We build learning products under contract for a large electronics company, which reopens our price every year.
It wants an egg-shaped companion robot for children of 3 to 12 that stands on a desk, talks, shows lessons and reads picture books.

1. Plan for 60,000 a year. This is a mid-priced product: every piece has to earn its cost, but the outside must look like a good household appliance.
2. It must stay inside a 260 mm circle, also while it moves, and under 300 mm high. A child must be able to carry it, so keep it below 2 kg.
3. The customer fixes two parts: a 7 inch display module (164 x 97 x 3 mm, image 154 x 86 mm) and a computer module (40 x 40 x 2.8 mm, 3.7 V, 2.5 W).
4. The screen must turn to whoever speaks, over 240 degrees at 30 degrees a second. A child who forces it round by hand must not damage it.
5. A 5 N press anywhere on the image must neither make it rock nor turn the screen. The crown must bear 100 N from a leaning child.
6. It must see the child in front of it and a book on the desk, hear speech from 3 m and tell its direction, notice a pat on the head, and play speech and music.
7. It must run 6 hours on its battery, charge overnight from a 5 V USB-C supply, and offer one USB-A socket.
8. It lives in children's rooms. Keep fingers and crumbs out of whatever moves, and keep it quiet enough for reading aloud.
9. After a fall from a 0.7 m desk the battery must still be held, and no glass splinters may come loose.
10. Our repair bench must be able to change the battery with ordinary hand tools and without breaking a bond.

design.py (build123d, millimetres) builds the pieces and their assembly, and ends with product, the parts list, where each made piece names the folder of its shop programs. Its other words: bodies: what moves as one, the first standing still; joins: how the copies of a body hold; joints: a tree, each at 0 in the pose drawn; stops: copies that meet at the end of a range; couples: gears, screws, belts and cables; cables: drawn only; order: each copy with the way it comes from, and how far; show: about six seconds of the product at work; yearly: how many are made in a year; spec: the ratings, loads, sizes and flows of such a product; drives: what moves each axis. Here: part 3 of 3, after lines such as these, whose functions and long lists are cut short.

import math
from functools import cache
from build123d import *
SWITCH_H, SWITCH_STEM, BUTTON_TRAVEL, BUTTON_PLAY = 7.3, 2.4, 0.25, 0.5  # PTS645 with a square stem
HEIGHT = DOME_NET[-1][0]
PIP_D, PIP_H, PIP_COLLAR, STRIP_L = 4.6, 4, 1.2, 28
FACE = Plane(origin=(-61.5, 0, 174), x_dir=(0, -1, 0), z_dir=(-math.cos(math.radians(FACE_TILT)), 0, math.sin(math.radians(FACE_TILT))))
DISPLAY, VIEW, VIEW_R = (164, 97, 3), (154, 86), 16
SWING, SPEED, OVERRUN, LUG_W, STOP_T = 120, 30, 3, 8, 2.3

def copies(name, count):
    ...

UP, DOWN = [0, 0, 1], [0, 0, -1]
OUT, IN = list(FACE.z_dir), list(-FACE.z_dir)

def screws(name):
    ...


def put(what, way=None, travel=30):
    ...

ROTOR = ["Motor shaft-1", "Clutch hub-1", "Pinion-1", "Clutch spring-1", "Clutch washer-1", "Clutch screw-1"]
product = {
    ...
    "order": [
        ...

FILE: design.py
        # The flex cables and the harness are plugged on the main board while the frame is still open.
        {"group": "face", "steps": [
            put("Face surround-1"), put("Face tape-1", OUT, 40), put("Face glass-1", OUT, 40), put("Display-1", IN, 60), put("@cameras", IN, 60),
            put(screws("Bracket"), IN, 60), put("@frame", IN, 60), put(screws("Face"), IN, 60)]},
        {"group": "turntable", "steps": [put("Turntable-1"), put("Gear wheel-1", DOWN), put(screws("Wheel"), DOWN)]},
        {"group": "retainer", "steps": [put("Retaining plate-1"), put("Angle magnet-1", DOWN)]},
        # The crown lead is plugged through the dome's open bottom.
        {"group": "upper body", "steps": [
            put("Dome-1"), put(["Touch electrode-1", *copies("Microphone mesh", 4)], DOWN, 210), put(copies("Microphone boot", 4), DOWN, 210),
            put("@microphone board", DOWN, 200), put(screws("Microphone board"), DOWN, 200), put("@face", [-1, 0, 0], 160),
            put(screws("Dome"), DOWN, 190)]},
        put("Deck-1"), put(["Bearing outer ring-1", "Bearing inner ring-1"], DOWN), put(["Bearing outer ring-2", "Bearing inner ring-2"], UP),
        put(copies("Glide pad", 6), UP), put(["Motor-1", "Motor shaft-1"], DOWN), put(screws("Motor"), UP),
        # The worm holds the shaft while the clutch's screw is driven. The bare turntable turns freely until its pointed teeth are in mesh.
        *(put(copy, UP) for copy in ROTOR[1:]),
        put("@turntable", UP, 50), put("Wave washer-1", DOWN), put("@retainer", DOWN), put(screws("Hub"), DOWN),
        # The harness's plug drops through the hub as the upper body comes down.
        put("@upper body", UP, 60), put(screws("Frame"), list(-FACE.y_dir), 60),
        put("@base board", DOWN, 40), put(screws("Base board"), DOWN), put("Cable clip-1", DOWN), put("Clip screw-1", DOWN), put("Gold ring-1", DOWN, 50),
        put("@speaker 1", DOWN, 50), put("@speaker 2", DOWN, 50), put(copies("Speaker washer", 4), DOWN, 40), put(screws("Speaker"), DOWN, 40),
        put("@bowl", DOWN, 70), put(screws("Bowl"), DOWN, 70), put(copies("Foot pad", 4), DOWN)],
    "show": [{"move": {"power": BUTTON_TRAVEL}, "seconds": 0.3}, {"move": {"power": 0}, "seconds": 0.2},
             {"move": {"swivel": -30}, "seconds": 30 / SPEED, "steady": True}, {"move": {"swivel": SWING}, "seconds": (SWING + 30) / SPEED, "steady": True}],
    # Mean draw from the pack: module 2.2 W, screen and sensors 1.4 W, sound and motor 0.2 W, the rest losses; the converters use it down to 3.2 V.
    "spec": {"size": [222, 222, HEIGHT + PIP_H], "grams": 1600, "volts": 3.7, "watts": 4.3, "run_hours": 6,
             "loads": [{"on": "Face glass-1", "newtons": 5, "way": IN, "at": list(FACE.origin)},
                       {"on": "Face glass-1", "newtons": 5, "way": IN, "at": list(FACE.origin + FACE.x_dir * VIEW[0] / 2)},
                       {"on": "Dome-1", "newtons": 100, "way": DOWN, "at": [10, 0, HEIGHT - 0.5]}]}}
